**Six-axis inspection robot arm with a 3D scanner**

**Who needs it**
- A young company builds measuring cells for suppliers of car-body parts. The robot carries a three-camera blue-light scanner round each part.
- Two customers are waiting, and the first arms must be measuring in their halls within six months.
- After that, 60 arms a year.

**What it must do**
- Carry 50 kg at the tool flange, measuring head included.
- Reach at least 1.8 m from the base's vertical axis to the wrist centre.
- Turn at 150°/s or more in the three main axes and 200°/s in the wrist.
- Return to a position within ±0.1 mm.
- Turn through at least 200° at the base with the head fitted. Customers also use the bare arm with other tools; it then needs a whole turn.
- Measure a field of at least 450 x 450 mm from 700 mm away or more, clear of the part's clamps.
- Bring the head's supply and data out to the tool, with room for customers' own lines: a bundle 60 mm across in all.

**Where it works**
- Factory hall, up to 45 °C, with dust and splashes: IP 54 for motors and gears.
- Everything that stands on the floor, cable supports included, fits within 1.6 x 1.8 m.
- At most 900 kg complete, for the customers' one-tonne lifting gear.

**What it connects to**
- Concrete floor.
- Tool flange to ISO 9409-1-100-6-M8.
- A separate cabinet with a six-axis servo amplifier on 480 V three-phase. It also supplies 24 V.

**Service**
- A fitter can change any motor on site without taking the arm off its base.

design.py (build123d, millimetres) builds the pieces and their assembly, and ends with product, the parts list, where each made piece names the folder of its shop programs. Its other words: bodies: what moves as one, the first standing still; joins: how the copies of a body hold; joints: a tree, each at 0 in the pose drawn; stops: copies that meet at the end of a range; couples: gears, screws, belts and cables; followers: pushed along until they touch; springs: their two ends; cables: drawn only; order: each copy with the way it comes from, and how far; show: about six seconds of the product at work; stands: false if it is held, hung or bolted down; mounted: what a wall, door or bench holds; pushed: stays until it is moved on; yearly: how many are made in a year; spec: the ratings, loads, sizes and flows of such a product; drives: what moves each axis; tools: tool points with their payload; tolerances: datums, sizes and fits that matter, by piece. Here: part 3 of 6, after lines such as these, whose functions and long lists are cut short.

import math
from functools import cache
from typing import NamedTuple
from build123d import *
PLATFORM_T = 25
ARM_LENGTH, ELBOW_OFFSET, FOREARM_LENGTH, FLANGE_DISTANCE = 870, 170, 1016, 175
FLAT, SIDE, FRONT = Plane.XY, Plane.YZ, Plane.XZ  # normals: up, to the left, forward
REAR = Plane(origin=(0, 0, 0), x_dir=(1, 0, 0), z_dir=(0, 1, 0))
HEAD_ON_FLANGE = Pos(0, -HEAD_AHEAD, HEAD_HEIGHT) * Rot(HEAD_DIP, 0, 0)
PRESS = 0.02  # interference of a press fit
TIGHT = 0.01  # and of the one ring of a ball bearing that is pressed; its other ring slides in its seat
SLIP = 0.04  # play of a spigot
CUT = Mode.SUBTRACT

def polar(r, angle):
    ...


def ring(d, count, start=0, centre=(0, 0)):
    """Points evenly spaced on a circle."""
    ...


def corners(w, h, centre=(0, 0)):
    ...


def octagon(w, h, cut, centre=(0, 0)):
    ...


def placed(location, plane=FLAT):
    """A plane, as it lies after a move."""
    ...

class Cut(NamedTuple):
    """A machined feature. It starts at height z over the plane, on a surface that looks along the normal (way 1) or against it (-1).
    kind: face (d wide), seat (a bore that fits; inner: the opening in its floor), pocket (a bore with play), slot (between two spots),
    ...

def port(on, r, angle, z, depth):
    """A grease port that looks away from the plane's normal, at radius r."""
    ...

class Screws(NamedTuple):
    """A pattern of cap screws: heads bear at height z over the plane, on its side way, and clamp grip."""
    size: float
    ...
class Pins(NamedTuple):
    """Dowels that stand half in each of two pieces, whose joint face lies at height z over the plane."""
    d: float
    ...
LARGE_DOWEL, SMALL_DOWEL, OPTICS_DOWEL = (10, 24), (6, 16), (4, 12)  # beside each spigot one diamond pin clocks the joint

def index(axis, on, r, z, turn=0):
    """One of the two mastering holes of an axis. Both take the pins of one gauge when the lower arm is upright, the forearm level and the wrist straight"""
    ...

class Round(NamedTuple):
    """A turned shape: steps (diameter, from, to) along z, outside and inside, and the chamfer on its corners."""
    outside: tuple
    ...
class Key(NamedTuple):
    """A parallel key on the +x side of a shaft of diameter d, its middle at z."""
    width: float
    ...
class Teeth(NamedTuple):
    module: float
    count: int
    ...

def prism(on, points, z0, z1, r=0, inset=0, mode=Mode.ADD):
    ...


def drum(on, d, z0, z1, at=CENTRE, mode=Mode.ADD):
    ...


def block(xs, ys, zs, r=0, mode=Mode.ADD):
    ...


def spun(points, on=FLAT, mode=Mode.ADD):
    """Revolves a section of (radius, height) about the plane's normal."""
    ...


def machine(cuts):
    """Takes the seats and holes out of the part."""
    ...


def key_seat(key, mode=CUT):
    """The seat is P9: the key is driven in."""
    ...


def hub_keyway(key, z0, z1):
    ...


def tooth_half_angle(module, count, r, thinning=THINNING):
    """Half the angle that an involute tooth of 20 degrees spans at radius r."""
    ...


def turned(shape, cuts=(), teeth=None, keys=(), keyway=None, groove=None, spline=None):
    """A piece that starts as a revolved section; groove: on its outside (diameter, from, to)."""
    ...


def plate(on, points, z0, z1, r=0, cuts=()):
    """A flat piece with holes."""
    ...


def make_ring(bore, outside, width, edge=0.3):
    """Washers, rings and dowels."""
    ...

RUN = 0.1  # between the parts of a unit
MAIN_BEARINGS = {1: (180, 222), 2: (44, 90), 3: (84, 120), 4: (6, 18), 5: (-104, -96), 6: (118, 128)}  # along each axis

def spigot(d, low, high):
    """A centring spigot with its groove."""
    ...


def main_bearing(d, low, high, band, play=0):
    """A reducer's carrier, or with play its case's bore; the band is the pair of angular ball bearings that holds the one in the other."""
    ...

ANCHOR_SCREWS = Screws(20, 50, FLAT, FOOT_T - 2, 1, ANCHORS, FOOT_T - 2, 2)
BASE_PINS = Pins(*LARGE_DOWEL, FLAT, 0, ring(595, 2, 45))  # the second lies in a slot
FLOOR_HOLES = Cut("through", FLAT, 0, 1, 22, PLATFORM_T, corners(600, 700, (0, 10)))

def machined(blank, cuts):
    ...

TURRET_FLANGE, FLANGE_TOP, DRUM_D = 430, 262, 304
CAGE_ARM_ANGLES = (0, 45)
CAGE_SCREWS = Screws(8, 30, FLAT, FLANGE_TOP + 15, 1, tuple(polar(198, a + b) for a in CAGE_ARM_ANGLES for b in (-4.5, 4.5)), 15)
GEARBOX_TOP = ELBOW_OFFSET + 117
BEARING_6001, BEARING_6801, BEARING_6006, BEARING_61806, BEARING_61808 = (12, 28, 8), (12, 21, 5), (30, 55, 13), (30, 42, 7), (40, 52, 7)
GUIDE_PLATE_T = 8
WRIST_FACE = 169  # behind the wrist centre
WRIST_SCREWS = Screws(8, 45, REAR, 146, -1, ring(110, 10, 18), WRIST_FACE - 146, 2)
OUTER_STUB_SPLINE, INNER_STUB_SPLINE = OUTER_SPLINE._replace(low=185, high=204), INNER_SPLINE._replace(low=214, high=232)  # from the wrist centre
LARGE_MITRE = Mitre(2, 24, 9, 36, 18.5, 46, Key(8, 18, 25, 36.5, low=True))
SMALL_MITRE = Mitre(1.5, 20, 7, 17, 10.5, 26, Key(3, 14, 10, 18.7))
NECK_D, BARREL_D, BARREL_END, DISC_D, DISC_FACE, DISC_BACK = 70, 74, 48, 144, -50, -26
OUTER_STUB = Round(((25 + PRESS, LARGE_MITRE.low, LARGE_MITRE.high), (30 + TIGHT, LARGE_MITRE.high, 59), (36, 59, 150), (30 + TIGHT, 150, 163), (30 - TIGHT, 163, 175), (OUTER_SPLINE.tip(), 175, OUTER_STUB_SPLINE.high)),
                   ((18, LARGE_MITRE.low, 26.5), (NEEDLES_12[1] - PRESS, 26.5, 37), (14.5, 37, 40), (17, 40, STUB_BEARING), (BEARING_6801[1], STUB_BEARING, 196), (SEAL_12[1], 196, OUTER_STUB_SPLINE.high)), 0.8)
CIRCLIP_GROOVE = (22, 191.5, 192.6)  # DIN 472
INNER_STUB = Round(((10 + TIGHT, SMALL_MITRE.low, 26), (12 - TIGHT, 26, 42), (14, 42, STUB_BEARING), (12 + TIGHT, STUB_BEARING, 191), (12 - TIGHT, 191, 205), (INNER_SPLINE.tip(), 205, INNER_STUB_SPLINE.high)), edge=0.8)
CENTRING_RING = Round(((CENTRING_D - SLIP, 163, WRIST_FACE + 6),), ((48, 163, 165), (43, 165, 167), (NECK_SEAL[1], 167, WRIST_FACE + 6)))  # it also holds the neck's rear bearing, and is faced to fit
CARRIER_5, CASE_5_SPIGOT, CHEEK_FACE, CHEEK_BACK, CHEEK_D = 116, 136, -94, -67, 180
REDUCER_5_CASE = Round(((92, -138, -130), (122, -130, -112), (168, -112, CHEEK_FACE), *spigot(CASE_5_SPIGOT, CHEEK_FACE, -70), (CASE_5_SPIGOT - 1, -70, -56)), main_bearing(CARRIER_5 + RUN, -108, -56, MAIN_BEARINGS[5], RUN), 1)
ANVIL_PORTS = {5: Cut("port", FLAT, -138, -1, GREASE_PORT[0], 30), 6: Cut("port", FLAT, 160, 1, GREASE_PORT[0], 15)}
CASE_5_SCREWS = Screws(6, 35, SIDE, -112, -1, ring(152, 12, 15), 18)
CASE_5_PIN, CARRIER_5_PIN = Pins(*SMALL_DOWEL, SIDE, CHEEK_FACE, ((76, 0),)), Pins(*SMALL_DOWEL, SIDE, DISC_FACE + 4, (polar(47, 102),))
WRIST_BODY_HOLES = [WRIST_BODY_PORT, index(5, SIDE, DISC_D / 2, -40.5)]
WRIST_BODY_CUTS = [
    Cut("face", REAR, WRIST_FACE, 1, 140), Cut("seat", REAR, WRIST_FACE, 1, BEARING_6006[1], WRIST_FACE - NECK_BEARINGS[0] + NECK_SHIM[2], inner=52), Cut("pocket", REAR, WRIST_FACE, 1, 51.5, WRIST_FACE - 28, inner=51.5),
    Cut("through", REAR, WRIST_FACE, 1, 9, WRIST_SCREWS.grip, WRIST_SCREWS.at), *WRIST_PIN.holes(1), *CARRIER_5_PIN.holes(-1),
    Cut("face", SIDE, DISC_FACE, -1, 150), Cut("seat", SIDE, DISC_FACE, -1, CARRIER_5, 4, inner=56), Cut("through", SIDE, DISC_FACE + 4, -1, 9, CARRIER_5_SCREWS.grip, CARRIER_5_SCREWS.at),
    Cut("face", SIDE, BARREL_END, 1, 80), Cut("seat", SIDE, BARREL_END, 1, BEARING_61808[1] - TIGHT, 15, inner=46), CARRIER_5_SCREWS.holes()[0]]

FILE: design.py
# Axis 6: a cross shaft on axis 5, an idler, a second cross shaft and a reducer of 81 to 1
SPUR_TEETH = Teeth(1.5, 27, 85, 97)
IDLER_HEIGHT = SPUR_TEETH.module * SPUR_TEETH.count
CROSS_HEIGHT = 2 * IDLER_HEIGHT
CASE_BACK, CASE_FLOOR, CASE_RIM, WRIST_COVER_T = 50, 74, 102, 6
TOP_UNDERSIDE, TOP_FACE, TOP_HALF = 96, 112, 70
GEAR_CASE = octagon(92, 176, 22, (0, IDLER_HEIGHT - 2))
CARTRIDGE_D, CARTRIDGE_FLANGE = 42, 62
CARTRIDGE_SHIM = 0.5  # under the flange; picked from 0.2 to 0.8 to set the small mitres' backlash
CARTRIDGE = Round(((BEARING_61808[0] - TIGHT, 26, 49), (CARTRIDGE_D - SLIP, 49, CASE_FLOOR + CARTRIDGE_SHIM), (CARTRIDGE_FLANGE, CASE_FLOOR + CARTRIDGE_SHIM, 79)),
                  ((BEARING_6001[1], 26, 34), (24, 34, 71), (BEARING_6001[1], 71, 79)))
CARTRIDGE_HOLES = Screws(4, 12, FLAT, 79, 1, ring(52, 3, 90), 5)
CARTRIDGE_SCREWS = CARTRIDGE_HOLES._replace(on=SIDE, at=ring(52, 3, 270) + ring(52, 3, 90, (0, CROSS_HEIGHT)))
CROSS_SHAFT = Round(((10 + TIGHT, SMALL_MITRE.low, 26), (12 + TIGHT, 26, 34), (16, 34, 71), (12 + TIGHT, 71, 100)), edge=0.4)
CROSS_GROOVE, PIN_GROOVE = (11.5, 97, 98.1), (11.5, 95, 96.1)  # DIN 471
SPUR_KEY = Key(4, 16, 12, 88)
SPUR_GEAR = Round(((17, 79, 80), (22, 80, 85), (SPUR_TEETH.tip(), 85, 97)), ((12, 79, 97),), 0.4)  # only its nose touches the bearing, on the inner ring
IDLER = Round(((30, 79.5, 85), (SPUR_TEETH.tip(), 85, 97)), ((25, 79.5, 87), (28 - TIGHT, 87, 97)), 0.4)  # the cartridges' flanges keep its hub from creeping off
IDLER_PIN = Round(((12 + PRESS, 59, CASE_FLOOR), (16, CASE_FLOOR, 87), (12 - TIGHT, 87, 98)), edge=0.4)
WRIST_COVER_SCREWS = Screws(5, 16, SIDE, CASE_RIM + WRIST_COVER_T, 1, tuple((s * y, z) for s in (-1, 1) for y, z in ((19, -41), (39.5, -16), (39.5, 44), (33, 106))), WRIST_COVER_T)
CARRIER_6, CASE_6_SPIGOT = 96, 104
REDUCER_6_CASE = Round((*spigot(CASE_6_SPIGOT, 106, TOP_FACE), (136, TOP_FACE, 155)), main_bearing(CARRIER_6 + RUN, 106, 155, MAIN_BEARINGS[6], RUN))
REDUCER_6_CARRIER = Round(main_bearing(CARRIER_6 - SLIP, 107.5, 160, MAIN_BEARINGS[6]), ((18, 107.5, 145),))
REDUCER_6_INPUT = Round(((10 + TIGHT, SMALL_MITRE.low, SMALL_MITRE.high), (18 - RUN, SMALL_MITRE.high, 145 - CROSS_HEIGHT - RUN)))
CASE_6_SCREWS = Screws(6, 30, FLAT, 134, 1, ring(120, 12, 15), 22, 21)
CASE_6_PIN, CARRIER_6_PIN = Pins(*SMALL_DOWEL, FLAT, TOP_FACE, ((-60, 0),)), Pins(*SMALL_DOWEL, FLAT, 160, ((-39.5, 0),))
WRIST_HOUSING_PORT = port(SIDE.shift_origin((0, 0, CROSS_HEIGHT)), 29, 180, 0, 12)
WRIST_HOUSING_HOLES = [WRIST_HOUSING_PORT, index(5, SIDE, CHEEK_D / 2, -80, -90), index(6, FLAT, -CHEEK_FACE - 2, 100)]
WRIST_HOUSING_CUTS = [
    Cut("face", SIDE, CHEEK_FACE, -1, 180), Cut("seat", SIDE, CHEEK_FACE, -1, CASE_5_SPIGOT, CHEEK_BACK - CHEEK_FACE, inner=CASE_5_SPIGOT), *CASE_5_SCREWS.taps(through=CHEEK_BACK - CHEEK_FACE), *CASE_5_PIN.holes(-1),
    Cut("face", SIDE, CASE_RIM, 1, 220, at=((0, IDLER_HEIGHT),)), Cut("pocket", SIDE, CASE_FLOOR + 2, 1, 63, 2, ((0, 0), (0, CROSS_HEIGHT))), Cut("sink", SIDE, CASE_FLOOR + 2, 1, 17, 2, ((0, IDLER_HEIGHT),)),
    Cut("seat", SIDE, CASE_FLOOR, 1, CARTRIDGE_D, CASE_FLOOR - CASE_BACK, inner=CARTRIDGE_D), Cut("seat", SIDE, CASE_FLOOR, 1, CARTRIDGE_D, 50, ((0, CROSS_HEIGHT),), 34),
    Cut("ream", SIDE, CASE_FLOOR, 1, 12, 16, ((0, IDLER_HEIGHT),)), *CARTRIDGE_SCREWS.taps(), *WRIST_COVER_SCREWS.taps(),
    Cut("face", FLAT, TOP_FACE, 1, 140), Cut("seat", FLAT, TOP_FACE, 1, CASE_6_SPIGOT, 7, inner=40), *CASE_6_SCREWS.taps(), *CASE_6_PIN.holes(1)]

# Tool flange ISO 9409-1-100-6-M8
FLANGE_D, FLANGE_CIRCLE, FLANGE_RECESS, FLANGE_DOWEL = 125, 100, 63, (8, 60)
TOOL_FLANGE = Round(((FLANGE_D, 156, FLANGE_DISTANCE),), ((CARRIER_6, 156, 160), (30, 160, FLANGE_DISTANCE - 6), (FLANGE_RECESS, FLANGE_DISTANCE - 6, FLANGE_DISTANCE)), 0.8)
FLANGE_SCREWS = Screws(6, 20, FLAT, 168, 1, ring(79, 12, 15), 8, 7)
ADAPTER_SCREWS = Screws(8, 60, FLAT, 223, 1, ring(FLANGE_CIRCLE, 6, 30), 223 - FLANGE_DISTANCE, 74)
DOWEL_SPOT = ((FLANGE_CIRCLE / 2, 0),)

TOOL_FLANGE_CUTS = [*FLANGE_SCREWS.holes(), *ADAPTER_SCREWS.taps(through=19), Cut("ream", FLAT, FLANGE_DISTANCE, 1, 8, 10, DOWEL_SPOT), *CARRIER_6_PIN.through(FLANGE_DISTANCE, 1, 15)]
TOOL_FLANGE_INDEX = index(6, FLAT, FLANGE_D / 2, 165)


@cache
def make_mitre_gear(gear):
    """Straight teeth by their form on the back cone; the first stands on +x."""
    m, cone = gear.module, gear.module * gear.count / math.sqrt(2)
    spot = lambda along, up: ((along + up) / math.sqrt(2), (along - up) / math.sqrt(2))  # radius and height of a point by the pitch cone
    toe = 1 - gear.face / cone
    back = spot(cone, -1.6 * m)
    count = gear.count * math.sqrt(2)
    flank = []
    for up in (-1.25 * m, -0.8 * m, -0.4 * m, 0, 0.4 * m, 0.8 * m, 1.2 * m):
        r = cone + up
        angle = math.pi / count - tooth_half_angle(m, count, r)
        flank.append((r * math.sin(angle), r * math.cos(angle) - cone))
    gap = [Vector(spot(cone, up)[0], side * across, spot(cone, up)[1]) for side, half in ((1, flank), (-1, flank[::-1])) for across, up in half]
    one = Solid.make_loft([Wire.make_polygon([p * k for p in gap]) for k in (toe - 0.1, 1.1)], ruled=True)
    front = spot(cone * toe, -1.3 * m * toe)
    with BuildPart() as mitre:
        spun([(gear.key.d / 2, gear.low), (front[0] - 0.2, gear.low), front, spot(cone * toe, m * toe), spot(cone, m), back, (gear.hub / 2, back[1]), (gear.hub / 2, gear.high), (gear.key.d / 2, gear.high)])
        with Locations(*[Rot(0, 0, (k + 0.5) * 360 / gear.count) for k in range(gear.count)]):
            add(one, mode=CUT)
        hub_keyway(gear.key, gear.low - 2, gear.high)
    return mitre.part


def keyed_input(shape, key):
    with BuildPart() as shaft:
        spun(shape.section())
        key_seat(key, Mode.ADD)
    return shaft.part


def make_bend_reducer_case():
    """With the screws of its end cover."""
    with BuildPart() as case:
        add(turned(REDUCER_5_CASE, [*CASE_5_SCREWS.holes(FLAT), *CASE_5_PIN.holes(1, FLAT), ANVIL_PORTS[5]]))
        drum(FLAT, 8, -130, -126, ring(107, 12), CUT)
        drum(FLAT, 7, -129.5, -126, ring(107, 12))
        for centre in ring(107, 12):
            prism(FLAT, ring(3.5, 6, centre=centre), -130, -127.5, mode=CUT)
    return case.part


def wrist_body_blank():
    neck, disc = NECK_D / 2, DISC_D / 2
    with BuildPart() as body:
        spun([(0, 0), (neck, 0), (neck, 126), (neck + 4, 138), (neck + 11, WRIST_SCREWS.z), (63, WRIST_SCREWS.z), (66, WRIST_SCREWS.z + 3), (66, WRIST_FACE), (0, WRIST_FACE)], REAR)
        spun([(0, DISC_FACE), (disc - 6, DISC_FACE), (disc - 6, DISC_FACE + 3), (disc, DISC_FACE + 4), (disc, DISC_BACK - 9), (disc - 8, DISC_BACK - 3), (58, DISC_BACK), (BARREL_D / 2 + 2, DISC_BACK),
              (BARREL_D / 2, DISC_BACK + 3), (BARREL_D / 2, BARREL_END), (0, BARREL_END)], SIDE)
        prism(FLAT, ((-40, 52), (-40, 70), (-32, 112), (-20, 112), (-20, 52)), -14, 14)  # the web from the disc to the neck
        spun([(0, DISC_FACE), (28, DISC_FACE), (28, 27), (23, 27), (23, BARREL_END), (0, BARREL_END)], SIDE, CUT)
        drum(REAR, 54, 0, 30, mode=CUT)
        spun([(0, 61), (26, 61), (29, 64), (29, 140), (26, 143), (0, 143)], REAR, CUT)  # the relief between the bearings' seats
    return body.part


def make_wrist_body():
    return machined(wrist_body_blank(), [*WRIST_BODY_CUTS, *WRIST_BODY_HOLES])


def wrist_housing_blank():
    r, top = CHEEK_D / 2, TOP_FACE - 2
    with BuildPart() as housing:
        with BuildSketch(SIDE.offset(CHEEK_FACE + 2)):
            Circle(r)
            Polygon(polar(r, 168), polar(r, 12), (TOP_HALF, top), (-TOP_HALF, top), align=None)
        extrude(amount=CHEEK_BACK - CHEEK_FACE - 2, dir=(1, 0, 0))
        prism(FLAT, ((CHEEK_FACE + 2, -TOP_HALF), (40, -TOP_HALF), (72, -42), (72, 42), (40, TOP_HALF), (CHEEK_FACE + 2, TOP_HALF)), TOP_UNDERSIDE, top)
        fillet(housing.faces().sort_by(Axis.X)[0].outer_wire().edges(), 3)
        with BuildPart():  # the blend under the bridge
            block((CHEEK_BACK - 1, CHEEK_BACK + 18), (-TOP_HALF + 0.5, TOP_HALF - 0.5), (TOP_UNDERSIDE - 18, TOP_UNDERSIDE + 1))
            drum(FRONT, 36, -TOP_HALF, TOP_HALF, ((CHEEK_BACK + 18, TOP_UNDERSIDE - 18),), CUT)
        drum(SIDE, 170, CHEEK_FACE, CHEEK_FACE + 2)
        prism(SIDE, GEAR_CASE, CASE_BACK, CASE_RIM, r=8)
        block((0, 69.5), (-60, 60), (top, 140), mode=CUT)
        drum(FLAT, 136, top - 2, TOP_FACE)
        drum(FLAT, 16, TOP_UNDERSIDE - 5, top - 2, [p for p in CASE_6_SCREWS.at if p[0] > -50 or abs(p[1]) > 30])
        drum(SIDE, 58, -17, CASE_BACK + 1, ((0, CROSS_HEIGHT),))
        drum(FLAT, 58, CROSS_HEIGHT - 4, TOP_UNDERSIDE + 1)
        with BuildSketch(SIDE.offset(CASE_FLOOR + 2)):
            with Locations((0, IDLER_HEIGHT)):
                SlotCenterToCenter(CROSS_HEIGHT, 66, rotation=90)
        extrude(amount=CASE_RIM, mode=CUT)
        drum(SIDE, 34, -12, CASE_FLOOR + 2, ((0, CROSS_HEIGHT),), CUT)
        drum(SIDE, 39, -12, 25, ((0, CROSS_HEIGHT),), CUT)
        drum(FLAT, 40, CROSS_HEIGHT + 2, TOP_FACE, mode=CUT)
    return housing.part


def make_wrist_housing():
    return machined(wrist_housing_blank(), [*WRIST_HOUSING_CUTS, *WRIST_HOUSING_HOLES])


def make_wrist_cover():
    return plate(SIDE, GEAR_CASE, CASE_RIM, CASE_RIM + WRIST_COVER_T, 8, WRIST_COVER_SCREWS.holes())


def make_outer_stub():
    with BuildPart() as stub:
        add(turned(OUTER_STUB, keys=[LARGE_MITRE.key], spline=OUTER_STUB_SPLINE))
        drum(FLAT, *CIRCLIP_GROOVE, mode=CUT)
    return stub.part


def make_inner_stub():
    return turned(INNER_STUB, keys=[SMALL_MITRE.key], spline=INNER_STUB_SPLINE)


def make_centring_ring():
    return turned(CENTRING_RING)


@cache
def make_cartridge():
    return turned(CARTRIDGE, CARTRIDGE_HOLES.holes())


@cache
def make_cartridge_shim():
    with BuildPart() as leaf:
        with BuildSketch(FLAT.offset(CASE_FLOOR)):
            Circle(CARTRIDGE_FLANGE / 2)
            Circle(CARTRIDGE_D / 2 + 0.25, mode=CUT)
        extrude(amount=CARTRIDGE_SHIM)
        machine(CARTRIDGE_HOLES.holes())
    return leaf.part


@cache
def make_cross_shaft():
    return turned(CROSS_SHAFT, keys=[SMALL_MITRE.key, SPUR_KEY], groove=CROSS_GROOVE)


@cache
def make_spur_gear():
    return turned(SPUR_GEAR, teeth=SPUR_TEETH, keyway=SPUR_KEY)


def make_idler():
    return turned(IDLER, teeth=SPUR_TEETH)


def make_idler_pin():
    return turned(IDLER_PIN, groove=PIN_GROOVE)


def make_tool_flange():
    return turned(TOOL_FLANGE, [*TOOL_FLANGE_CUTS, TOOL_FLANGE_INDEX])


# ================================================================ adapter (z from the wrist centre)
PLATE_TOP, RING_TOP, SPOOL_TOP, FOOT_TOP = 190, 212, 297, 309
ADAPTER_TAIL = ((-62, 50), (-52, 128), (52, 128), (62, 50))
BRACKET_T, BRACKET_Y = 10, 108
BRACKET_SCREWS = Screws(6, 16, FLAT, FLANGE_DISTANCE + 6.5, -1, corners(70, 22, (0, BRACKET_Y)), PLATE_TOP - FLANGE_DISTANCE - 6.5, 6.5)
ADAPTER_RING = Round(((FLANGE_RECESS - SLIP, FLANGE_DISTANCE - 5, PLATE_TOP), (170, PLATE_TOP, RING_TOP)), ((48, FLANGE_DISTANCE - 5, RING_TOP - 5), (80, RING_TOP - 5, RING_TOP)), 1)
SPOOL = Round(((80 - SLIP, RING_TOP - 4, RING_TOP), (132, RING_TOP, SPOOL_TOP - 12), (160, SPOOL_TOP - 12, SPOOL_TOP)), ((68, RING_TOP - 4, SPOOL_TOP),), 1)
FOOT_SCREWS = Screws(6, 20, FLAT, SPOOL_TOP - 12, -1, ring(146, 6), 12)
FOOT_PIN = Pins(*SMALL_DOWEL, FLAT, SPOOL_TOP, ((0, 73),))
ADAPTER_PLATE_CUTS = [Cut("through", FLAT, PLATE_TOP, 1, 9, 15, ADAPTER_SCREWS.at), Cut("ream through", FLAT, PLATE_TOP, 1, 8, 15, DOWEL_SPOT), *BRACKET_SCREWS.holes()]
ADAPTER_RING_CUTS = [Cut("through", FLAT, RING_TOP, 1, 9, RING_TOP - PLATE_TOP, ADAPTER_SCREWS.at), Cut("ream through", FLAT, RING_TOP, 1, 8, RING_TOP - PLATE_TOP, DOWEL_SPOT)]
SPOOL_CUTS = [*ADAPTER_SCREWS._replace(grip=ADAPTER_SCREWS.z - RING_TOP).holes(), Cut("through", FLAT, SPOOL_TOP, 1, 6.6, 12, FOOT_SCREWS.at), *FOOT_PIN.through(SPOOL_TOP, 1, 12), Cut("ream", FLAT, RING_TOP, -1, 8, 14, DOWEL_SPOT)]


def adapter_plate_blank():
    with BuildPart() as adapter:
        drum(FLAT, 166, FLANGE_DISTANCE, PLATE_TOP)
        prism(FLAT, ADAPTER_TAIL, FLANGE_DISTANCE, PLATE_TOP, r=8)
        drum(FLAT, FLANGE_RECESS + 1, FLANGE_DISTANCE, PLATE_TOP, mode=CUT)
    return adapter.part


def make_adapter_plate():
    return machined(adapter_plate_blank(), ADAPTER_PLATE_CUTS)


def make_adapter_ring():
    return turned(ADAPTER_RING, ADAPTER_RING_CUTS)


def make_adapter_spool():
    return turned(SPOOL, SPOOL_CUTS)


# ================================================================ scanner head (origin between the side lenses, y back)
STANDOFF, BASELINE, TOP_LENS = 780, 312, (0, 12, 80)
POD_D, POD_LENGTH, SHELL_WALL = 170, 155, 4
PANEL_Y, CHIN_Z, BODY_TOP, BODY_REAR, SEAM_Z = 20, -68, 66, 150, 8
WINDOW = (90, 51, (0, -15.5))  # of the projector: width, height, middle
REAR_BOX = ((110, 20), (110, -70), (140, -112), (236, -156), (286, -156), (295, -146), (295, 20))  # y, z
REAR_BOX_HALF = 100
FRAME_TOP, FRAME_T = -30, 12


def pod_plane(spot, turn=0):
    """The face of a camera pod, aimed at the middle of the field."""
    ahead = Vector(0, -STANDOFF, 0) - Vector(spot)
    return placed(Plane(origin=spot, x_dir=Vector(0, 0, 1).cross(ahead), z_dir=ahead).location * Rot(0, 0, turn))


PODS = [pod_plane((BASELINE / 2, 0, 0)), pod_plane((-BASELINE / 2, 0, 0)), pod_plane(TOP_LENS)]
RING_PLANES = [PODS[0], pod_plane((-BASELINE / 2, 0, 0), 180), PODS[2]]  # each diffuser's tab points outward
POINTERS = [pod_plane(tuple(pod.from_local_coords((side * 42, -62, 0)))) for pod, side in zip(PODS, (-1, 1))]  # the two aiming lasers' spots meet at the stand-off
LASER_D, LASER_Z = 9, (-23, -2)
FLANGE_IN_HEAD = placed(HEAD_ON_FLANGE.inverse())
HEAD_IN_FLANGE = placed(HEAD_ON_FLANGE)
DIFFUSER_D, LED_BOARD, LED_BOARD_Z, BOARD_T, BOARD_HOLE = 132, (124, 66), -7, 1.6, 3.2
SIDE_RING_SCREWS = Screws(3, 12, FLAT, 0, 1, ring(108, 5), -LED_BOARD_Z, 3)
TOP_RING_SCREWS = SIDE_RING_SCREWS._replace(at=tuple(ring(108, 10)[k] for k in (1, 4, 6, 9)))
RING_SCREWS = (SIDE_RING_SCREWS, SIDE_RING_SCREWS, TOP_RING_SCREWS)
LED_BOARD_HOLES = SIDE_RING_SCREWS.at + TOP_RING_SCREWS.at[::3]
LED_PLUG = (0, -54)  # on the board's back
LENS_OPENING = 64
CAP_SCREWS = Screws(3, 10, FLAT, -POD_LENGTH - 4, -1, ring(120, 4, 45), 4, 56)
FAN_SIDE, FAN_T, FAN_HOLES, CAP_END = 60, 25, 50, -POD_LENGTH - 58
FAN_SEAT, FILTER_D = CAP_END + 11, 62  # the side fans blow in, the top one out; each holds its filter in the cap
FAN_SCREWS = Screws(3.5, 32, FLAT, FAN_SEAT + FAN_T, 1, corners(FAN_HOLES, FAN_HOLES), FAN_T)
CAMERA_SIDE, CAMERA_Z = 60, (-116, -76)
C_MOUNT = (25.4, 0.794, CAMERA_Z[1], CAMERA_Z[1] - 4)  # thread 1"-32 UN: diameter, pitch, from, to
CAMERA_SOCKETS = ((-14, 108), (14, 108))  # power and trigger; data
CAMERA_BASE = Plane(origin=(0, 0, 0), x_dir=(1, 0, 0), z_dir=(0, 1, 0))  # in a pod: its y runs back along the lens
CAMERA_SCREWS = Screws(4, 20, CAMERA_BASE, -CAMERA_SIDE / 2 - FRAME_T, -1, ((-20, 104), (20, 104)), FRAME_T)
CAMERA_PINS = Pins(*OPTICS_DOWEL, CAMERA_BASE, -CAMERA_SIDE / 2, ((-11, 104), (11, 104)))  # two dowels in each joint keep the calibration
PROJECTOR_SCREWS = Screws(4, 20, FLAT, FRAME_TOP - FRAME_T, -1, corners(40, 12, (0, 130)), FRAME_T)
FRAME_OUTLINE = ((-50, 34), (50, 34), (100, 72), (200, 72), (212, 124), (150, 140), (-150, 140), (-212, 124), (-200, 72), (-100, 72))
FRAME_SCREWS = Screws(6, 25, FLAT, FRAME_TOP, 1, corners(80, 20, (0, 84)), FRAME_T)
FRAME_PINS = Pins(*OPTICS_DOWEL, FLAT, FRAME_TOP - FRAME_T, ((-40, 84), (40, 84)))
BRIDGE_Y, BRIDGE_T = 108, 20
BRIDGE_OUTLINE = ((-70, FRAME_TOP), (-40, FRAME_TOP), (-40, 40), (40, 40), (40, FRAME_TOP), (70, FRAME_TOP), (70, 38), (36, 64), (-36, 64), (-70, 38))
BRIDGE_SCREWS = Screws(6, 25, FLAT, FRAME_TOP - FRAME_T, -1, ring(98, 2, 0, (0, BRIDGE_Y + BRIDGE_T / 2)), FRAME_T)
BRIDGE_PINS = Pins(*OPTICS_DOWEL, FLAT, FRAME_TOP, ring(122, 2, 0, (0, BRIDGE_Y + BRIDGE_T / 2)))
TOP_CAMERA_BASE = placed(PODS[2].location, CAMERA_BASE)
TOP_CAMERA_SCREWS = CAMERA_SCREWS._replace(on=TOP_CAMERA_BASE, sunk=12)
SCANNER_FOOT = Round(((68 - SLIP, SPOOL_TOP - 4, SPOOL_TOP), (160, SPOOL_TOP, FOOT_TOP)), edge=1)
POST, POST_TOP, NECK = (100, 40, (0, 26)), 383, (136, 54, (0, 26))
NECK_WALL, NECK_FLOOR = 5, 15  # the neck is cored out above its screws
SCANNER_POST_SCREWS = Screws(6, 16, FLAT, SPOOL_TOP + 6.5, -1, corners(78, 20, POST[2]), FOOT_TOP - SPOOL_TOP - 6.5, 6.5)
POST_PINS = Pins(*OPTICS_DOWEL, FLAT, FOOT_TOP, ring(78, 2, 0, POST[2]))
NECK_SCREWS = Screws(4, 16, FLAT, SPOOL_TOP + 4.5, -1, corners(119, 20, NECK[2]), FOOT_TOP - SPOOL_TOP - 4.5, 4.5)
SEAM_PINS = Pins(*OPTICS_DOWEL, FLAT, SEAM_Z, ((58, 27), (-58, 288)))  # they line up the halves of the ring seats
FRONT_SHELL_SCREWS = Screws(5, 70, FLAT, BODY_TOP, 1, ((-95, 36), (95, 36)), BODY_TOP - SEAM_Z)
REAR_SHELL_SCREWS = Screws(5, 20, FLAT, REAR_BOX[0][1], 1, corners(182, 80, (0, 238)), REAR_BOX[0][1] - SEAM_Z)
PILLARS = FRONT_SHELL_SCREWS.at + REAR_SHELL_SCREWS.at
BOARD_SIZE, BOARD_SPOT, BOARD_Z = (120, 70), (0, 205), -108
TRIGGER_BOARD_HOLES = corners(BOARD_SIZE[0] - 8, BOARD_SIZE[1] - 8)
BOARD_SCREWS = Screws(3, 8, FLAT, BOARD_Z + BOARD_T, 1, tuple((x + BOARD_SPOT[0], y + BOARD_SPOT[1]) for x, y in TRIGGER_BOARD_HOLES), BOARD_T)
BOARD_PLUGS = {"supply": (38, 22), "projector": (18, 22), **{f"fan {k}": (x, 22) for k, x in enumerate((0, -40, -20))},
               **{f"ring {k}": (x, -22) for k, x in enumerate((40, -40, 8))}, **{f"camera {k}": (x, -22) for k, x in enumerate((24, -24, -8))},
               **{f"laser {k}": (x, 10) for k, x in enumerate((6, -10))}}
GLAND_SPOTS, GLAND_D, GLAND_Z = tuple((x, 263) for x in (4, 30, 56, 82)), 16, REAR_BOX[3][1]


def pod_section(inset=0):
    r = POD_D / 2 - inset
    if inset:
        return [(0, LED_BOARD_Z - inset), (DIFFUSER_D / 2 + inset, LED_BOARD_Z - inset), (DIFFUSER_D / 2 + inset + 2, -inset), (r - 2, -inset), (r, -inset - 2), (r, 22 - POD_LENGTH), (r - 10, inset - POD_LENGTH), (0, inset - POD_LENGTH)]
    return [(0, 0), (r - 3, 0), (r, -3), (r, 20 - POD_LENGTH), (r - 11, -POD_LENGTH), (0, -POD_LENGTH)]


def head_body(inset=0):
    """Three pods, the block between them, and the electronics box."""
    with BuildPart() as body:
        for pod in PODS:
            spun(pod_section(inset), pod)
        prism(SIDE, ((PANEL_Y + inset, BODY_TOP - inset), (PANEL_Y + inset, CHIN_Z + 4 + inset), (50, CHIN_Z - 12 + inset), (BODY_REAR - inset, CHIN_Z - 12 + inset), (BODY_REAR - inset, BODY_TOP - inset)), -150, 150, r=6)
        prism(SIDE, REAR_BOX, inset - REAR_BOX_HALF, REAR_BOX_HALF - inset, r=8 - inset, inset=inset)
    return body.part


@cache
def head_shell():
    with BuildPart() as shell:
        add(head_body())
        with BuildPart():  # the arched handles and the web behind them
            drum(REAR, 480, 62, 122, ((0, 57),))
            drum(REAR, 471, 66.5, 117.5, ((0, 57),), CUT)
            drum(REAR, 454, 62, 66.5, ((0, 57),), CUT)
            block((-300, 300), (0, 200), (-400, 58), mode=CUT)
        with BuildPart(mode=CUT):  # the room inside, less the seats of the rings and the pillars of the screws
            add(head_body(SHELL_WALL))
            prism(FLAT, ((-34, 140), (34, 140), (34, 152), (14, 163), (-14, 163), (-34, 152)), 12, 24)  # from the top pod into the box
            for pod in PODS:
                drum(pod, DIFFUSER_D + 8, LED_BOARD_Z - SHELL_WALL, 0, mode=CUT)
            drum(FLAT, 14, -90, 90, FRONT_SHELL_SCREWS.at, CUT)
            drum(FLAT, 14, SEAM_Z - 18, 90, REAR_SHELL_SCREWS.at, CUT)
            drum(FLAT, 10, -170, BOARD_Z, BOARD_SCREWS.at, CUT)
            drum(FLAT, 10, SEAM_Z - 12, SEAM_Z + 12, SEAM_PINS.at, CUT)
            for pointer in POINTERS:
                drum(pointer, LASER_D + 5, LASER_Z[0], 0, mode=CUT)
        prism(FLANGE_IN_HEAD, corners(*NECK), FOOT_TOP, FOOT_TOP + 42, r=14)
        prism(FRONT, corners(WINDOW[0] + 7, WINDOW[1] + 7, WINDOW[2]), -PANEL_Y - 6, -PANEL_Y, r=12)
        for pod, screws in zip(RING_PLANES, RING_SCREWS):
            drum(pod, 10, LED_BOARD_Z - 11, LED_BOARD_Z, screws.at)
            drum(pod, 10, -POD_LENGTH, 12 - POD_LENGTH, CAP_SCREWS.at)
            drum(pod, LENS_OPENING, -20, 0, mode=CUT)
            prism(pod, corners(16, 14, LED_PLUG), -20, 0, r=2, mode=CUT)
            drum(pod, 96, -POD_LENGTH - 1, 6 - POD_LENGTH, mode=CUT)
        prism(FRONT, corners(*WINDOW), -PANEL_Y - 8, 0, r=9, mode=CUT)
        prism(FLANGE_IN_HEAD, corners(*POST), FOOT_TOP, FOOT_TOP + 42, r=1.5, inset=-1, mode=CUT)
        prism(FLANGE_IN_HEAD, corners(*NECK), FOOT_TOP + NECK_FLOOR, FOOT_TOP + 42, r=14 - NECK_WALL, inset=NECK_WALL, mode=CUT)
    return shell.part


def pod_taps(above):
    """The holes for diffusers and caps that lie on one side of the seam."""
    cuts = [cut for pod, screws in zip(RING_PLANES, RING_SCREWS) for cut in (*screws.taps(pod), *CAP_SCREWS.taps(pod))]
    cuts = [cut._replace(at=[spot for spot in cut.at if (cut.on.from_local_coords((*spot, cut.z)).Z > SEAM_Z) == above]) for cut in cuts]
    return [cut for cut in cuts if cut.at]


SEAM, NECK_FACE = Cut("face", FLAT, SEAM_Z, 1, 900), Cut("face", FLANGE_IN_HEAD, FOOT_TOP, -1, 200)
RING_SEATS = [Cut("pocket", pod, 0, 1, DIFFUSER_D + 2, -LED_BOARD_Z, inner=LENS_OPENING) for pod in PODS]
POINTER_SEATS = [Cut("drill", pointer, 2, 1, LASER_D + 0.2, 3 - LASER_Z[0]) for pointer in POINTERS]
DIMPLES = [port(pod, POD_D / 2, side * angle, z, 1.5)._replace(kind="sink", d=7) for pod, side in zip(RING_PLANES, (-1, 1)) for angle, z in ((14, -62), (26, -118))]
GLAND_HOLES = Cut("through", FLAT, GLAND_Z, -1, GLAND_D + 0.5, SHELL_WALL, GLAND_SPOTS)
LOWER_SHELL_HOLES = [*pod_taps(False), *POINTER_SEATS, *DIMPLES, GLAND_HOLES,
                     *FRONT_SHELL_SCREWS.taps(), *REAR_SHELL_SCREWS.taps(), *SEAM_PINS.holes(1, kind="ream in jig"), *BOARD_SCREWS.taps(), *NECK_SCREWS.taps(FLANGE_IN_HEAD)]
UPPER_SHELL_HOLES = [*pod_taps(True), *FRONT_SHELL_SCREWS.holes(), *REAR_SHELL_SCREWS.holes(), *SEAM_PINS._replace(d=SEAM_PINS.d + 0.2).holes(-1, kind="drill")]


def shell_half(keep):
    with BuildPart() as half:
        add(head_shell())
        split(bisect_by=FLAT.offset(SEAM_Z), keep=keep)
    return half.part


def lower_shell_blank():
    return shell_half(Keep.BOTTOM)


def upper_shell_blank():
    return shell_half(Keep.TOP)


def make_lower_shell():
    return machined(lower_shell_blank(), RING_SEATS[:2] + LOWER_SHELL_HOLES)


def make_upper_shell():
    return machined(upper_shell_blank(), RING_SEATS + UPPER_SHELL_HOLES)


@cache
def make_laser():
    """A diode module with its driver, behind a window."""
    return turned(Round(((LASER_D, *LASER_Z),), ((4, LASER_Z[1] - 1.5, LASER_Z[1]),), 0.3))


def diffuser(tabs, half_angle, screws, lip=0):
    """lip: how far its tab wraps round the pod's side."""
    r, rim = DIFFUSER_D / 2, POD_D / 2 + 0.5
    with BuildPart() as ring_light:
        with BuildPart():
            drum(FLAT, POD_D, 0.2, 3)
            if lip:
                spun([(rim - 2, 3), (rim - 2, 0.2), (rim, -2), (rim, -lip), (rim + 2, -lip), (rim + 2, 0), (rim - 0.5, 3)])
            with BuildPart(mode=Mode.INTERSECT):
                for tab in tabs:
                    prism(FLAT, (polar(40, tab), polar(r - 2, tab - half_angle - 6), polar(120, tab - half_angle + 6), polar(120, tab + half_angle - 6), polar(r - 2, tab + half_angle + 6)), -lip, 3)
        spun([(33, 3), (r, 3), (r, LED_BOARD_Z + 0.5), (r - 2.5, LED_BOARD_Z + 0.5), (r - 2.5, 0.2), (32.5, 0.2), (30, -9), (27.5, -9), (28.5, -2)])
        drum(FLAT, 9.5, LED_BOARD_Z + BOARD_T, 1, screws.at)
        sink, hole = screws.holes()
        machine([sink._replace(d=sink.d + 0.5), hole._replace(d=hole.d + 0.4)])  # wide, for the shrinkage of the print
    return ring_light.part


@cache
def make_side_diffuser():
    return diffuser((0,), 32, SIDE_RING_SCREWS, lip=20)


def make_top_diffuser():
    return diffuser((0, 180), 34, TOP_RING_SCREWS)


@cache
def make_led_board():
    with BuildPart() as board:
        drum(FLAT, LED_BOARD[0], 0, BOARD_T)
        drum(FLAT, LED_BOARD[1], 0, BOARD_T, mode=CUT)
        drum(FLAT, BOARD_HOLE, 0, BOARD_T, LED_BOARD_HOLES, CUT)
    return board.part


def make_trigger_board():
    with BuildPart() as board:
        prism(FLAT, corners(*BOARD_SIZE), 0, BOARD_T)
        drum(FLAT, BOARD_HOLE, 0, BOARD_T, TRIGGER_BOARD_HOLES, CUT)
    return board.part


@cache
def make_rear_cap():
    top = -POD_LENGTH
    with BuildPart() as cap:
        spun([(0, CAP_END), (46, CAP_END), (66, CAP_END + 12), (72, CAP_END + 20), (72, top), (50, top), (50, top - 4), (66, top - 4), (66, CAP_END + 21), (62, CAP_END + 14), (45, CAP_END + 3), (0, CAP_END + 3)])
        drum(FLAT, 12, CAP_END + 12, top, CAP_SCREWS.at)
        prism(FLAT, corners(FAN_SIDE + 6, FAN_SIDE + 6), CAP_END + 3, FAN_SEAT, r=7)
        drum(FLAT, FILTER_D, CAP_END + 3, FAN_SEAT, mode=CUT)
        for angle in range(0, 360, 15):  # cooling ribs
            if angle % 90 != 45:
                prism(placed(Rot(0, 0, angle)), corners(8, 4, (73, 0)), CAP_END + 10, top - 8, mode=CUT)
        for y in range(-18, 19, 6):  # the fan's grille
            prism(FLAT, corners(2 * math.sqrt(27 ** 2 - y * y), 3, (0, y)), CAP_END, CAP_END + 3, mode=CUT)
        machine([*CAP_SCREWS.holes(), *FAN_SCREWS.pilots()])
    return cap.part


def make_fan_filter():
    return make_ring(0, FILTER_D, FAN_SEAT - CAP_END - 3)


@cache
def make_fan():
    low = FAN_SEAT
    with BuildPart() as fan:
        prism(FLAT, corners(FAN_SIDE, FAN_SIDE), low, low + FAN_T, r=4)
        drum(FLAT, FAN_SIDE - 3, low, low + FAN_T, mode=CUT)
        drum(FLAT, 31, low + 1, low + FAN_T - 1)
        for angle in range(0, 360, 72):
            prism(placed(Rot(0, 0, angle) * Pos(21, 0, low + FAN_T / 2) * Rot(40, 0, 0)), corners(17, 16), -0.6, 0.6)
        drum(FLAT, 4.3, low, low + FAN_T, FAN_SCREWS.at, CUT)
    return fan.part


@cache
def make_camera():
    with BuildPart() as camera:
        prism(FLAT, corners(CAMERA_SIDE, CAMERA_SIDE), *CAMERA_Z, r=4)
        drum(CAMERA_BASE, 10, 0, CAMERA_SIDE / 2 + 6, CAMERA_SOCKETS)
        drum(FLAT, C_MOUNT[0], C_MOUNT[3] - 2, C_MOUNT[2], mode=CUT)
        hole, = CAMERA_PINS.holes(-1)  # a hole for one dowel and a slot for the other
        machine([*CAMERA_SCREWS.taps(), hole._replace(at=hole.at[:1]), hole._replace(kind="slot", d=hole.d + SLIP, at=ring(1.5, 2, 0, hole.at[1]))])
    return camera.part


@cache
def make_lens():
    with BuildPart() as lens:
        spun([(0, C_MOUNT[3]), (C_MOUNT[0] / 2, C_MOUNT[3]), (C_MOUNT[0] / 2, CAMERA_Z[1]), (17, CAMERA_Z[1]), (17, -66), (24, -62), (24, -40), (25, -38), (25, -7), (23.5, -7), (22, -11), (18, -11), (16, -15), (13, -15), (13, -18), (14, -18), (14, -20), (0, -20)])
    return lens.part


@cache
def make_lens_glass():
    with BuildPart() as glass:
        with BuildSketch(Plane.XZ):
            with BuildLine():
                Polyline((0, -13), (0, -20), (14, -20), (14, -18), (13, -18), (13, -16))
                TangentArc((0, -13), (13, -16), tangent=(1, 0))
            make_face()
        revolve()
    return glass.part


PROJECTOR_Z = -10


def make_projector():
    """Blue LED, pattern slide and lens in one body, with its heat sink and the mask that fills the window."""
    with BuildPart() as projector:
        block((-30, 30), (76, 142), (FRAME_TOP, 12), r=3)
        for x in range(-24, 25, 8):
            block((x - 1, x + 1), (142, 176), (FRAME_TOP + 4, 10))
        drum(REAR, 36, 40, 76, ((0, -PROJECTOR_Z),))
        prism(FRONT, corners(WINDOW[0] + 6, 41, (0, -9.5)), -44, -30.5, r=4)
        prism(FRONT, corners(WINDOW[0] + 6, 20, (0, -36)), -32.5, -30.5, r=4)
        prism(FRONT, corners(WINDOW[0] + 2, 37, (0, -9.5)), -42, -30.5, r=2, mode=CUT)
        drum(REAR, 38, 32, 42, ((0, -PROJECTOR_Z),))
        drum(REAR, 30, 32, 38, ((0, -PROJECTOR_Z),), CUT)
        drum(REAR, 32, 36.5, 38, ((0, -PROJECTOR_Z),), CUT)
        machine(PROJECTOR_SCREWS.taps())
    return projector.part


def make_projector_glass():
    with BuildPart() as glass:
        drum(REAR, 30, 34, 38, ((0, -PROJECTOR_Z),))
        chamfer(glass.faces().sort_by(Axis.Y)[0].edges(), 1.5)
        drum(REAR, 32, 36.5, 38, ((0, -PROJECTOR_Z),))
    return glass.part


@cache
def make_gland(angled=False):
    """Panel connector with the mating plug."""
    with BuildPart() as gland:
        add(turned(Round(((14, -44 - 12 * angled, -22), (18, -22, -3), (21, -3, 0), (GLAND_D, 0, 12)), edge=1)))
        if angled:
            drum(SIDE, 13, 0, 30, ((0, -48),))
    return gland.part


SIDE_CAMERA_BASES = [placed(pod.location, CAMERA_BASE) for pod in PODS[:2]]
FRAME_CUTS = [*FRAME_SCREWS.holes(), *BRIDGE_SCREWS.holes(), *PROJECTOR_SCREWS.holes(), *FRAME_PINS.through(FRAME_TOP, 1, FRAME_T), *BRIDGE_PINS.through(FRAME_TOP, 1, FRAME_T),
              *[cut for base in SIDE_CAMERA_BASES for cut in (*CAMERA_SCREWS.holes(base), *CAMERA_PINS.through(CAMERA_PINS.z, 1, FRAME_T, base))]]


def make_optical_frame():
    return plate(FLAT, FRAME_OUTLINE, FRAME_TOP - FRAME_T, FRAME_TOP, 8, FRAME_CUTS)

BRIDGE_SEAT = [Cut("face", TOP_CAMERA_BASE, -CAMERA_SIDE / 2, 1, 300), *TOP_CAMERA_SCREWS.holes(), *CAMERA_PINS.holes(1, TOP_CAMERA_BASE)]
BRIDGE_HOLES = [*BRIDGE_SCREWS.taps(), *BRIDGE_PINS.holes(-1, kind="ream in jig")]


def camera_bridge_blank():
    return plate(FRONT, BRIDGE_OUTLINE, -BRIDGE_Y - BRIDGE_T, -BRIDGE_Y, 3)


def make_camera_bridge():
    with BuildPart() as bridge:
        add(camera_bridge_blank())
        split(bisect_by=TOP_CAMERA_BASE.offset(-CAMERA_SIDE / 2), keep=Keep.BOTTOM)
        machine([*BRIDGE_SEAT, *BRIDGE_HOLES])
    return bridge.part


FOOT_CUTS = [*FOOT_SCREWS.taps(through=FOOT_TOP - SPOOL_TOP), *NECK_SCREWS.holes(), *SCANNER_POST_SCREWS.holes(),
             *[cut for pins in (FOOT_PIN, POST_PINS) for cut in pins.through(SPOOL_TOP, -1, FOOT_TOP - SPOOL_TOP)]]
POST_FOOT_CUTS = [Cut("face", FLAT, FOOT_TOP, -1, 800), *SCANNER_POST_SCREWS.taps(), *POST_PINS.holes(-1)]
POST_SEAT = [Cut("face", HEAD_IN_FLANGE, FRAME_TOP - FRAME_T, 1, 400), *FRAME_SCREWS.taps(HEAD_IN_FLANGE), *FRAME_PINS.holes(1, HEAD_IN_FLANGE)]


def make_scanner_foot():
    return turned(SCANNER_FOOT, FOOT_CUTS)


def make_scanner_post():
    with BuildPart() as post:
        prism(FLAT, corners(*POST), FOOT_TOP, POST_TOP)
        split(bisect_by=HEAD_IN_FLANGE.offset(FRAME_TOP - FRAME_T), keep=Keep.BOTTOM)
        machine([*POST_FOOT_CUTS, *POST_SEAT])
    return post.part


# ================================================================ dress pack
HOSE_D, HOSE_BORE, RIB_PITCH, RIB_DEPTH = 80, 68, 10, 1.2
LOOP_WIDTH = 490  # between the two runs of a loop that rolls, so that it bends no tighter than three diameters
CLAMP_FOOT, CLAMP_WIDTH = 63, 36  # from the hose's axis to the clamp's foot
HOSE_END, SLEEVE_LENGTH = 40, 50  # how far a hose runs on past its last clamp
HOSE_MOUTH, LINES_D = 60, 22  # openings of a hose's end clip, and of the bush in it
CLAMP_BASE = Plane(origin=(0, 0, 0), x_dir=(1, 0, 0), z_dir=(0, 1, 0))
STRAP_W, STRAP_T, STRAP_R = 40, 8, 14  # flat bar, and the radius of its middle in a bend
CLAMP_SCREWS = Screws(6, 20, CLAMP_BASE, -CLAMP_FOOT - STRAP_T, -1, ((-11, 0), (11, 0)), STRAP_T)
RAIL_TUBE = (22, 2)


class Rail(NamedTuple):
    """A tube rolled about an upright axis, anticlockwise from start through sweep, after a straight lead."""
    r: float
    z: float
    start: float
    sweep: float
    lead: float = 0


BASE_HOSE_R, BASE_HOSE_Z, CRADLE_TOP = 560, 195, 132
TROUGH_SWEEP = (180, 120, 285)
OUTER_RAIL, INNER_RAIL = Rail(640, 243, *TROUGH_SWEEP), Rail(480, 223, *TROUGH_SWEEP)
LOWER_RAIL = Rail(BASE_HOSE_R, CRADLE_TOP + RAIL_TUBE[0] / 2, *TROUGH_SWEEP)
STAND_FRAMES = [Pos(0, y) * Rot(0, 0, 180) for y in (260, 80)] + [Rot(0, 0, a) for a in (240, 295)]
STAND_OUT = OUTER_RAIL.r + (RAIL_TUBE[0] + STRAP_T) / 2
STAND_PATH = ((345, STRAP_T / 2), (STAND_OUT, STRAP_T / 2), (STAND_OUT, 256))  # radius, height
CRADLE_IN = INNER_RAIL.r - (RAIL_TUBE[0] + STRAP_T) / 2
CRADLE_PATH = ((STAND_OUT - STRAP_T / 2, CRADLE_TOP - STRAP_T / 2), (CRADLE_IN, CRADLE_TOP - STRAP_T / 2), (CRADLE_IN, 236))
STAND_SCREWS = Screws(8, 20, FLAT, STRAP_T, 1, ((362, 0), (398, 0)), STRAP_T)
POST_Y = 372
POST_FRAME = Pos(0, POST_Y) * Rot(0, 0, 180)
POST_PATH = ((345, STRAP_T / 2), (480, STRAP_T / 2), (480, CRADLE_TOP - STRAP_T / 2), (BASE_HOSE_R + 35, CRADLE_TOP - STRAP_T / 2))
POST_SCREWS = STAND_SCREWS._replace(at=((358, 0), (380, 0)))
BASE_CLAMP = Plane(origin=(-BASE_HOSE_R, POST_Y, BASE_HOSE_Z), x_dir=(1, 0, 0), z_dir=(0, -1, 0))

# From the trough the hose drops into a track on the floor, in which the loop of axis 1 rolls; the track swings out behind the base, where the loop runs under the cage
TRACK_R, TRACK_BACK, TRACK_HALF, TRACK_SWEEP = 655, 200, 55, (-10, 142)
TRACK = Pos(0, TRACK_BACK)
TRACK_BED = STRAP_T - PLATFORM_T
TRACK_HOSE_Z = TRACK_BED + HOSE_D / 2 + 1
TRACK_OUTER, TRACK_INNER = Rail(TRACK_R + TRACK_HALF, 35, *TRACK_SWEEP), Rail(TRACK_R - TRACK_HALF, TRACK_BED + RAIL_TUBE[0] / 2, *TRACK_SWEEP)
TRACK_FRAMES = [TRACK * Rot(0, 0, a) for a in (0, 52, 128)]
TRACK_OUT, TRACK_LOW = TRACK_OUTER.r + (RAIL_TUBE[0] + STRAP_T) / 2, TRACK_BED - STRAP_T / 2
TRACK_STAND_PATH = ((276, STRAP_T / 2), (450, STRAP_T / 2), (450 + PLATFORM_T, TRACK_LOW), (TRACK_OUT, TRACK_LOW), (TRACK_OUT, TRACK_OUTER.z + 13))
TRACK_SCREWS = STAND_SCREWS._replace(at=((292, 0), (320, 0)))
PLATFORM_CUTS = [FLOOR_HOLES, *BASE_PINS.through(0, 1, PLATFORM_T), *ANCHOR_SCREWS.taps(through=PLATFORM_T), *POST_SCREWS.taps(placed(POST_FRAME)),
                 *[cut for frame in STAND_FRAMES for cut in STAND_SCREWS.taps(placed(frame))], *[cut for frame in TRACK_FRAMES for cut in TRACK_SCREWS.taps(placed(frame))]]

CAGE_HOSE_R, CAGE_TOP = 532, 479
CAGE_HOSE_Z = CAGE_TOP - CLAMP_FOOT
# The cage is open below, so that the hose's loop, which leans in from the track, rolls into it and out of it as axis 1 turns
CAGE_SWEEP = (-36, 84)
CAGE_INNER, CAGE_OUTER = Rail(492, CAGE_TOP - STRAP_T - RAIL_TUBE[0] / 2, *CAGE_SWEEP), Rail(572, CAGE_TOP - STRAP_T - RAIL_TUBE[0] / 2, *CAGE_SWEEP)
SIDE_INNER, SIDE_OUTER = Rail(480, 362, *CAGE_SWEEP), Rail(625, 362, *CAGE_SWEEP)
HOOP_ANGLES = (-33, *CAGE_ARM_ANGLES)
RUNG_ANGLE = 22  # a rung between the side rails carries the hose, just short of where the loop comes
RUNG_D, RUNG_ENDS = 25, (SIDE_INNER.r + RAIL_TUBE[0] / 2, SIDE_OUTER.r - RAIL_TUBE[0] / 2 - 0.1)
HOOP_IN, HOOP_OUT = SIDE_INNER.r - (RAIL_TUBE[0] + STRAP_T) / 2, SIDE_OUTER.r + (RAIL_TUBE[0] + STRAP_T) / 2
CAGE_ARM_T = CAGE_SCREWS.grip
HOOP_PATH = ((HOOP_IN, FLANGE_TOP + CAGE_ARM_T), (HOOP_IN, CAGE_TOP - STRAP_T / 2), (HOOP_OUT, CAGE_TOP - STRAP_T / 2), (HOOP_OUT, SIDE_OUTER.z - 17))
CAGE_ARM_OUTLINE = corners(HOOP_IN + 12 - 184, 56, ((HOOP_IN + 12 + 184) / 2, 0))
CAGE_CLAMP_ANGLE = -41
CAGE_CLAMP = Plane(origin=(*polar(CAGE_HOSE_R, CAGE_CLAMP_ANGLE), CAGE_HOSE_Z), x_dir=(*polar(1, CAGE_CLAMP_ANGLE), 0), z_dir=(*polar(1, CAGE_CLAMP_ANGLE + 90), 0))
CAGE_PLATE_OUTLINE = corners(108, 116, (0, -34))  # on the clamp's base

# On the elbow: the spring return unit, and a strap to a clamp on each side
GUIDE_X, GUIDE_ENDS, GUIDE_Z, GUIDE_WIDTH, GUIDE_HOSE_Z = 10, (-327, 288), (322, 408), 132, 490
GUIDE_CLAMPS, GUIDE_CAP, GUIDE_STROKE, CARRIAGE_HALF = (-306, 210), 6, 350, 36
GUIDE_ROD, GUIDE_SPRING = 28, (2.5, 36)  # The spring's wire and outside: 44 turns, 690 free, 50 N at rest and 140 N at the end of the stroke
ROD_SPOT, SPRING_ENDS = (GUIDE_X, 368), (GUIDE_ENDS[0] + GUIDE_CAP + 6, GUIDE_CLAMPS[1] - CARRIAGE_HALF)
GUIDE_SECTION = octagon(GUIDE_WIDTH, GUIDE_Z[1] - GUIDE_Z[0], 6, (GUIDE_X, sum(GUIDE_Z) / 2))
GUIDE_PLATE_TOP = GEARBOX_TOP + GUIDE_PLATE_T
GUIDE_PLATE_OUTLINE = ((-102, -100), (-102, -132), (-62, -245), (82, -245), (128, -186), (128, -100))
GUIDE_SCREWS = Screws(8, 20, FLAT, GEARBOX_TOP, -1, corners(90, 70, (GUIDE_X, -196)), GUIDE_PLATE_T)
LEFT_Y, LEFT_SLOPE, LEFT_KNEE, LEFT_REACH = -162, 53, 146, 152
LEFT_TOP = GUIDE_PLATE_TOP + STRAP_T / 2
LEFT_PATH = ((84, LEFT_TOP), (LEFT_KNEE, LEFT_TOP), (LEFT_KNEE + polar(LEFT_REACH + 24, -LEFT_SLOPE)[0], LEFT_TOP + polar(LEFT_REACH + 24, -LEFT_SLOPE)[1]))
LEFT_CLAMP = placed(Pos(LEFT_KNEE, LEFT_Y, LEFT_TOP) * Rot(0, LEFT_SLOPE, 0) * Pos(LEFT_REACH, 0, CLAMP_FOOT + STRAP_T / 2), SIDE)
LEFT_SCREWS = Screws(6, 16, FLAT, GUIDE_PLATE_TOP + STRAP_T, 1, ((96, LEFT_Y), (116, LEFT_Y)), STRAP_T)
RIGHT_Y, RIGHT_X = 40, GUIDE_X - GUIDE_WIDTH / 2 - STRAP_T / 2
RESERVE_SLOPE = 25  # of the loop between the carriage and the right clamp
RIGHT_ASIDE, RIGHT_ABOVE = polar(LOOP_WIDTH, RESERVE_SLOPE)
RIGHT_CLAMP = Plane(origin=(GUIDE_X - RIGHT_ASIDE, RIGHT_Y, GUIDE_HOSE_Z + RIGHT_ABOVE), x_dir=(0, 0, -1), z_dir=(0, 1, 0))
RIGHT_OUT = RIGHT_CLAMP.origin.X + CLAMP_FOOT + STRAP_T / 2
RIGHT_PATH = ((RIGHT_X, 326), (RIGHT_X, 390), (RIGHT_OUT, RIGHT_CLAMP.origin.Z - 60), (RIGHT_OUT, RIGHT_CLAMP.origin.Z + 28))
RIGHT_SCREWS = Screws(6, 20, SIDE, RIGHT_X - STRAP_T / 2, -1, ((RIGHT_Y, 340), (RIGHT_Y, 362)), STRAP_T)

# On the adapter: a bent tube carries the last clamp; it leaves to the side, clear of the forearm when the wrist folds
BRACKET_TUBE, BRACKET_R = (25, 2.5), 75
BRACKET_Z = PLATE_TOP + BRACKET_T + BRACKET_TUBE[0] / 2
HEAD_CLAMP = Plane(origin=(-270, 320, BRACKET_Z), x_dir=(0, 0, 1), z_dir=(-1, 0, 0))
BRACKET_PATH = ((44, BRACKET_Y), (HEAD_CLAMP.origin.X, BRACKET_Y), (HEAD_CLAMP.origin.X, HEAD_CLAMP.origin.Y - CLAMP_FOOT - STRAP_T))
BRACKET_FOOT_OUTLINE = corners(92, 40, (0, BRACKET_Y))
HEAD_CLAMP_SCREWS = CLAMP_SCREWS._replace(at=((-24, 0), (24, 0)))
BRACKET_END_OUTLINE = corners(66, 38)


def on_circle(r, angle, z):
    return (*polar(r, angle), z)


def around(angle, way=1):
    return (*polar(way, angle + 90), 0)


def in_track(angle):
    x, y = polar(TRACK_R, angle)
    return (x, y + TRACK_BACK, TRACK_HOSE_Z), around(angle)


BASE_RUN = [((-BASE_HOSE_R, POST_Y + HOSE_END, BASE_HOSE_Z), (0, -1, 0)), *[(on_circle(BASE_HOSE_R, a, BASE_HOSE_Z), around(a)) for a in range(LOWER_RAIL.start, LOWER_RAIL.start + LOWER_RAIL.sweep + 1, 40)],
            in_track(TRACK_INNER.start), in_track(0)]
TURRET_RUN = [*[(on_circle(CAGE_HOSE_R, a, CAGE_HOSE_Z), around(a, -1)) for a in (30, 0, -28)],
              *[(tuple(CAGE_CLAMP.from_local_coords((0, 0, z))), tuple(-CAGE_CLAMP.z_dir)) for z in (22, -22)],
              ((342, -470, 418), (-0.14, -0.97, 0.17)), ((291, -587, 633), (0.08, 0.33, 0.94)), ((311, -468, 734), (0.11, 0.98, 0.17)), ((353, -93, 807), (0.12, 0.97, 0.23))]
ELBOW_RUN = [((GUIDE_X, y, GUIDE_HOSE_Z), (0, -1, 0)) for y in (GUIDE_CLAMPS[1] + 50, GUIDE_CLAMPS[0] - 60)]  # on the carriage
RIGHT_RUN = [(tuple(RIGHT_CLAMP.from_local_coords((0, 0, z))), tuple(RIGHT_CLAMP.z_dir)) for z in (-HOSE_END, 90)]
WEAR_RINGS = [((-494, 252, 51), (0, -0.3, -0.95)), ((-348, 278, -138), (0.84, 0.5, -0.2)), ((-225, 421, -87), (0.22, 0.74, 0.64))]
HEAD_RUN = [(tuple(HEAD_CLAMP.from_local_coords((0, 0, -HOSE_END))), (-1, 0, 0)), (tuple(HEAD_CLAMP.from_local_coords((0, 0, CLAMP_WIDTH / 2 + SLEEVE_LENGTH))), (-1, 0, 0)),
            *[(tuple(Vector(p) + Vector(way).normalized() * s), way) for p, way in WEAR_RINGS for s in (-18, 18)]]


def hose(run):
    """Corrugated conduit along a run."""
    spans = []
    for (a, u), (b, v) in zip(run, run[1:]):
        a, b, u, v = Vector(a), Vector(b), Vector(u).normalized(), Vector(v).normalized()
        handle = (b - a).length / 3 / math.cos(math.radians(u.get_angle(v) / 4)) ** 2
        spans.append(Edge.make_bezier(a, a + u * handle, b - v * handle, b))
    path = Wire(spans)
    count = 2 * round(path.length / RIB_PITCH)
    planes, across = [], Plane(origin=(0, 0, 0), z_dir=path % 0).x_dir
    for k in range(count + 1):
        way = path % (k / count)
        across = (across - way * across.dot(way)).normalized()
        planes.append(Plane(origin=path @ (k / count), x_dir=across, z_dir=way))
    outside = Solid.make_loft([Wire.make_circle(HOSE_D / 2 - RIB_DEPTH * (k % 2), p) for k, p in enumerate(planes)], ruled=True)
    inside = Solid.make_loft([Wire.make_circle(HOSE_BORE / 2, p) for p in planes[:-3:6] + planes[-1:]], ruled=True)
    walls = [face for tube in (outside, inside) for face in tube.faces() if face.geom_type != GeomType.PLANE]
    ends = [Face(Wire.make_circle(HOSE_D / 2, p), [Wire.make_circle(HOSE_BORE / 2, p)]) for p in (planes[0], planes[-1])]
    return Solid(Shell(walls + ends)).fix()


CLAMP_TAPS = [*CLAMP_SCREWS.taps(), *HEAD_CLAMP_SCREWS.taps()]


def clamp_ring(on, bore=HOSE_D):
    """A hinged holder with its catch."""
    half = CLAMP_WIDTH / 2
    spun([(bore / 2, -half), (56, -half), (60, 4 - half), (60, half - 4), (56, half), (bore / 2, half)], on)
    prism(on, corners(26, 14, (0, 62)), 6 - half, half - 6, r=3)
    drum(on, 12, 2 - half, half - 2, ((-60, 10), (60, 10)))


@cache
def make_hose_clamp():
    with BuildPart() as clamp:
        clamp_ring(FLAT)
        prism(FLAT, corners(62, 18, (0, 9 - CLAMP_FOOT)), -CLAMP_WIDTH / 2, CLAMP_WIDTH / 2)
        machine(CLAMP_TAPS)
    return clamp.part


@cache
def make_wear_ring():
    with BuildPart() as wear_ring:
        with BuildSketch(Plane.XZ):
            with BuildLine():
                Polyline((48, -18), (HOSE_D / 2, -18), (HOSE_D / 2, 18), (48, 18))
                ThreePointArc((48, 18), (56, 0), (48, -18))
            make_face()
        revolve()
    return wear_ring.part


@cache
def make_hose_sleeve():
    """It keeps the hose from kinking beside a clamp."""
    start = CLAMP_WIDTH / 2
    return turned(Round(((100, start, start + SLEEVE_LENGTH - 8), (108, start + SLEEVE_LENGTH - 8, start + SLEEVE_LENGTH)), ((HOSE_D, start, start + SLEEVE_LENGTH),), 1.5))
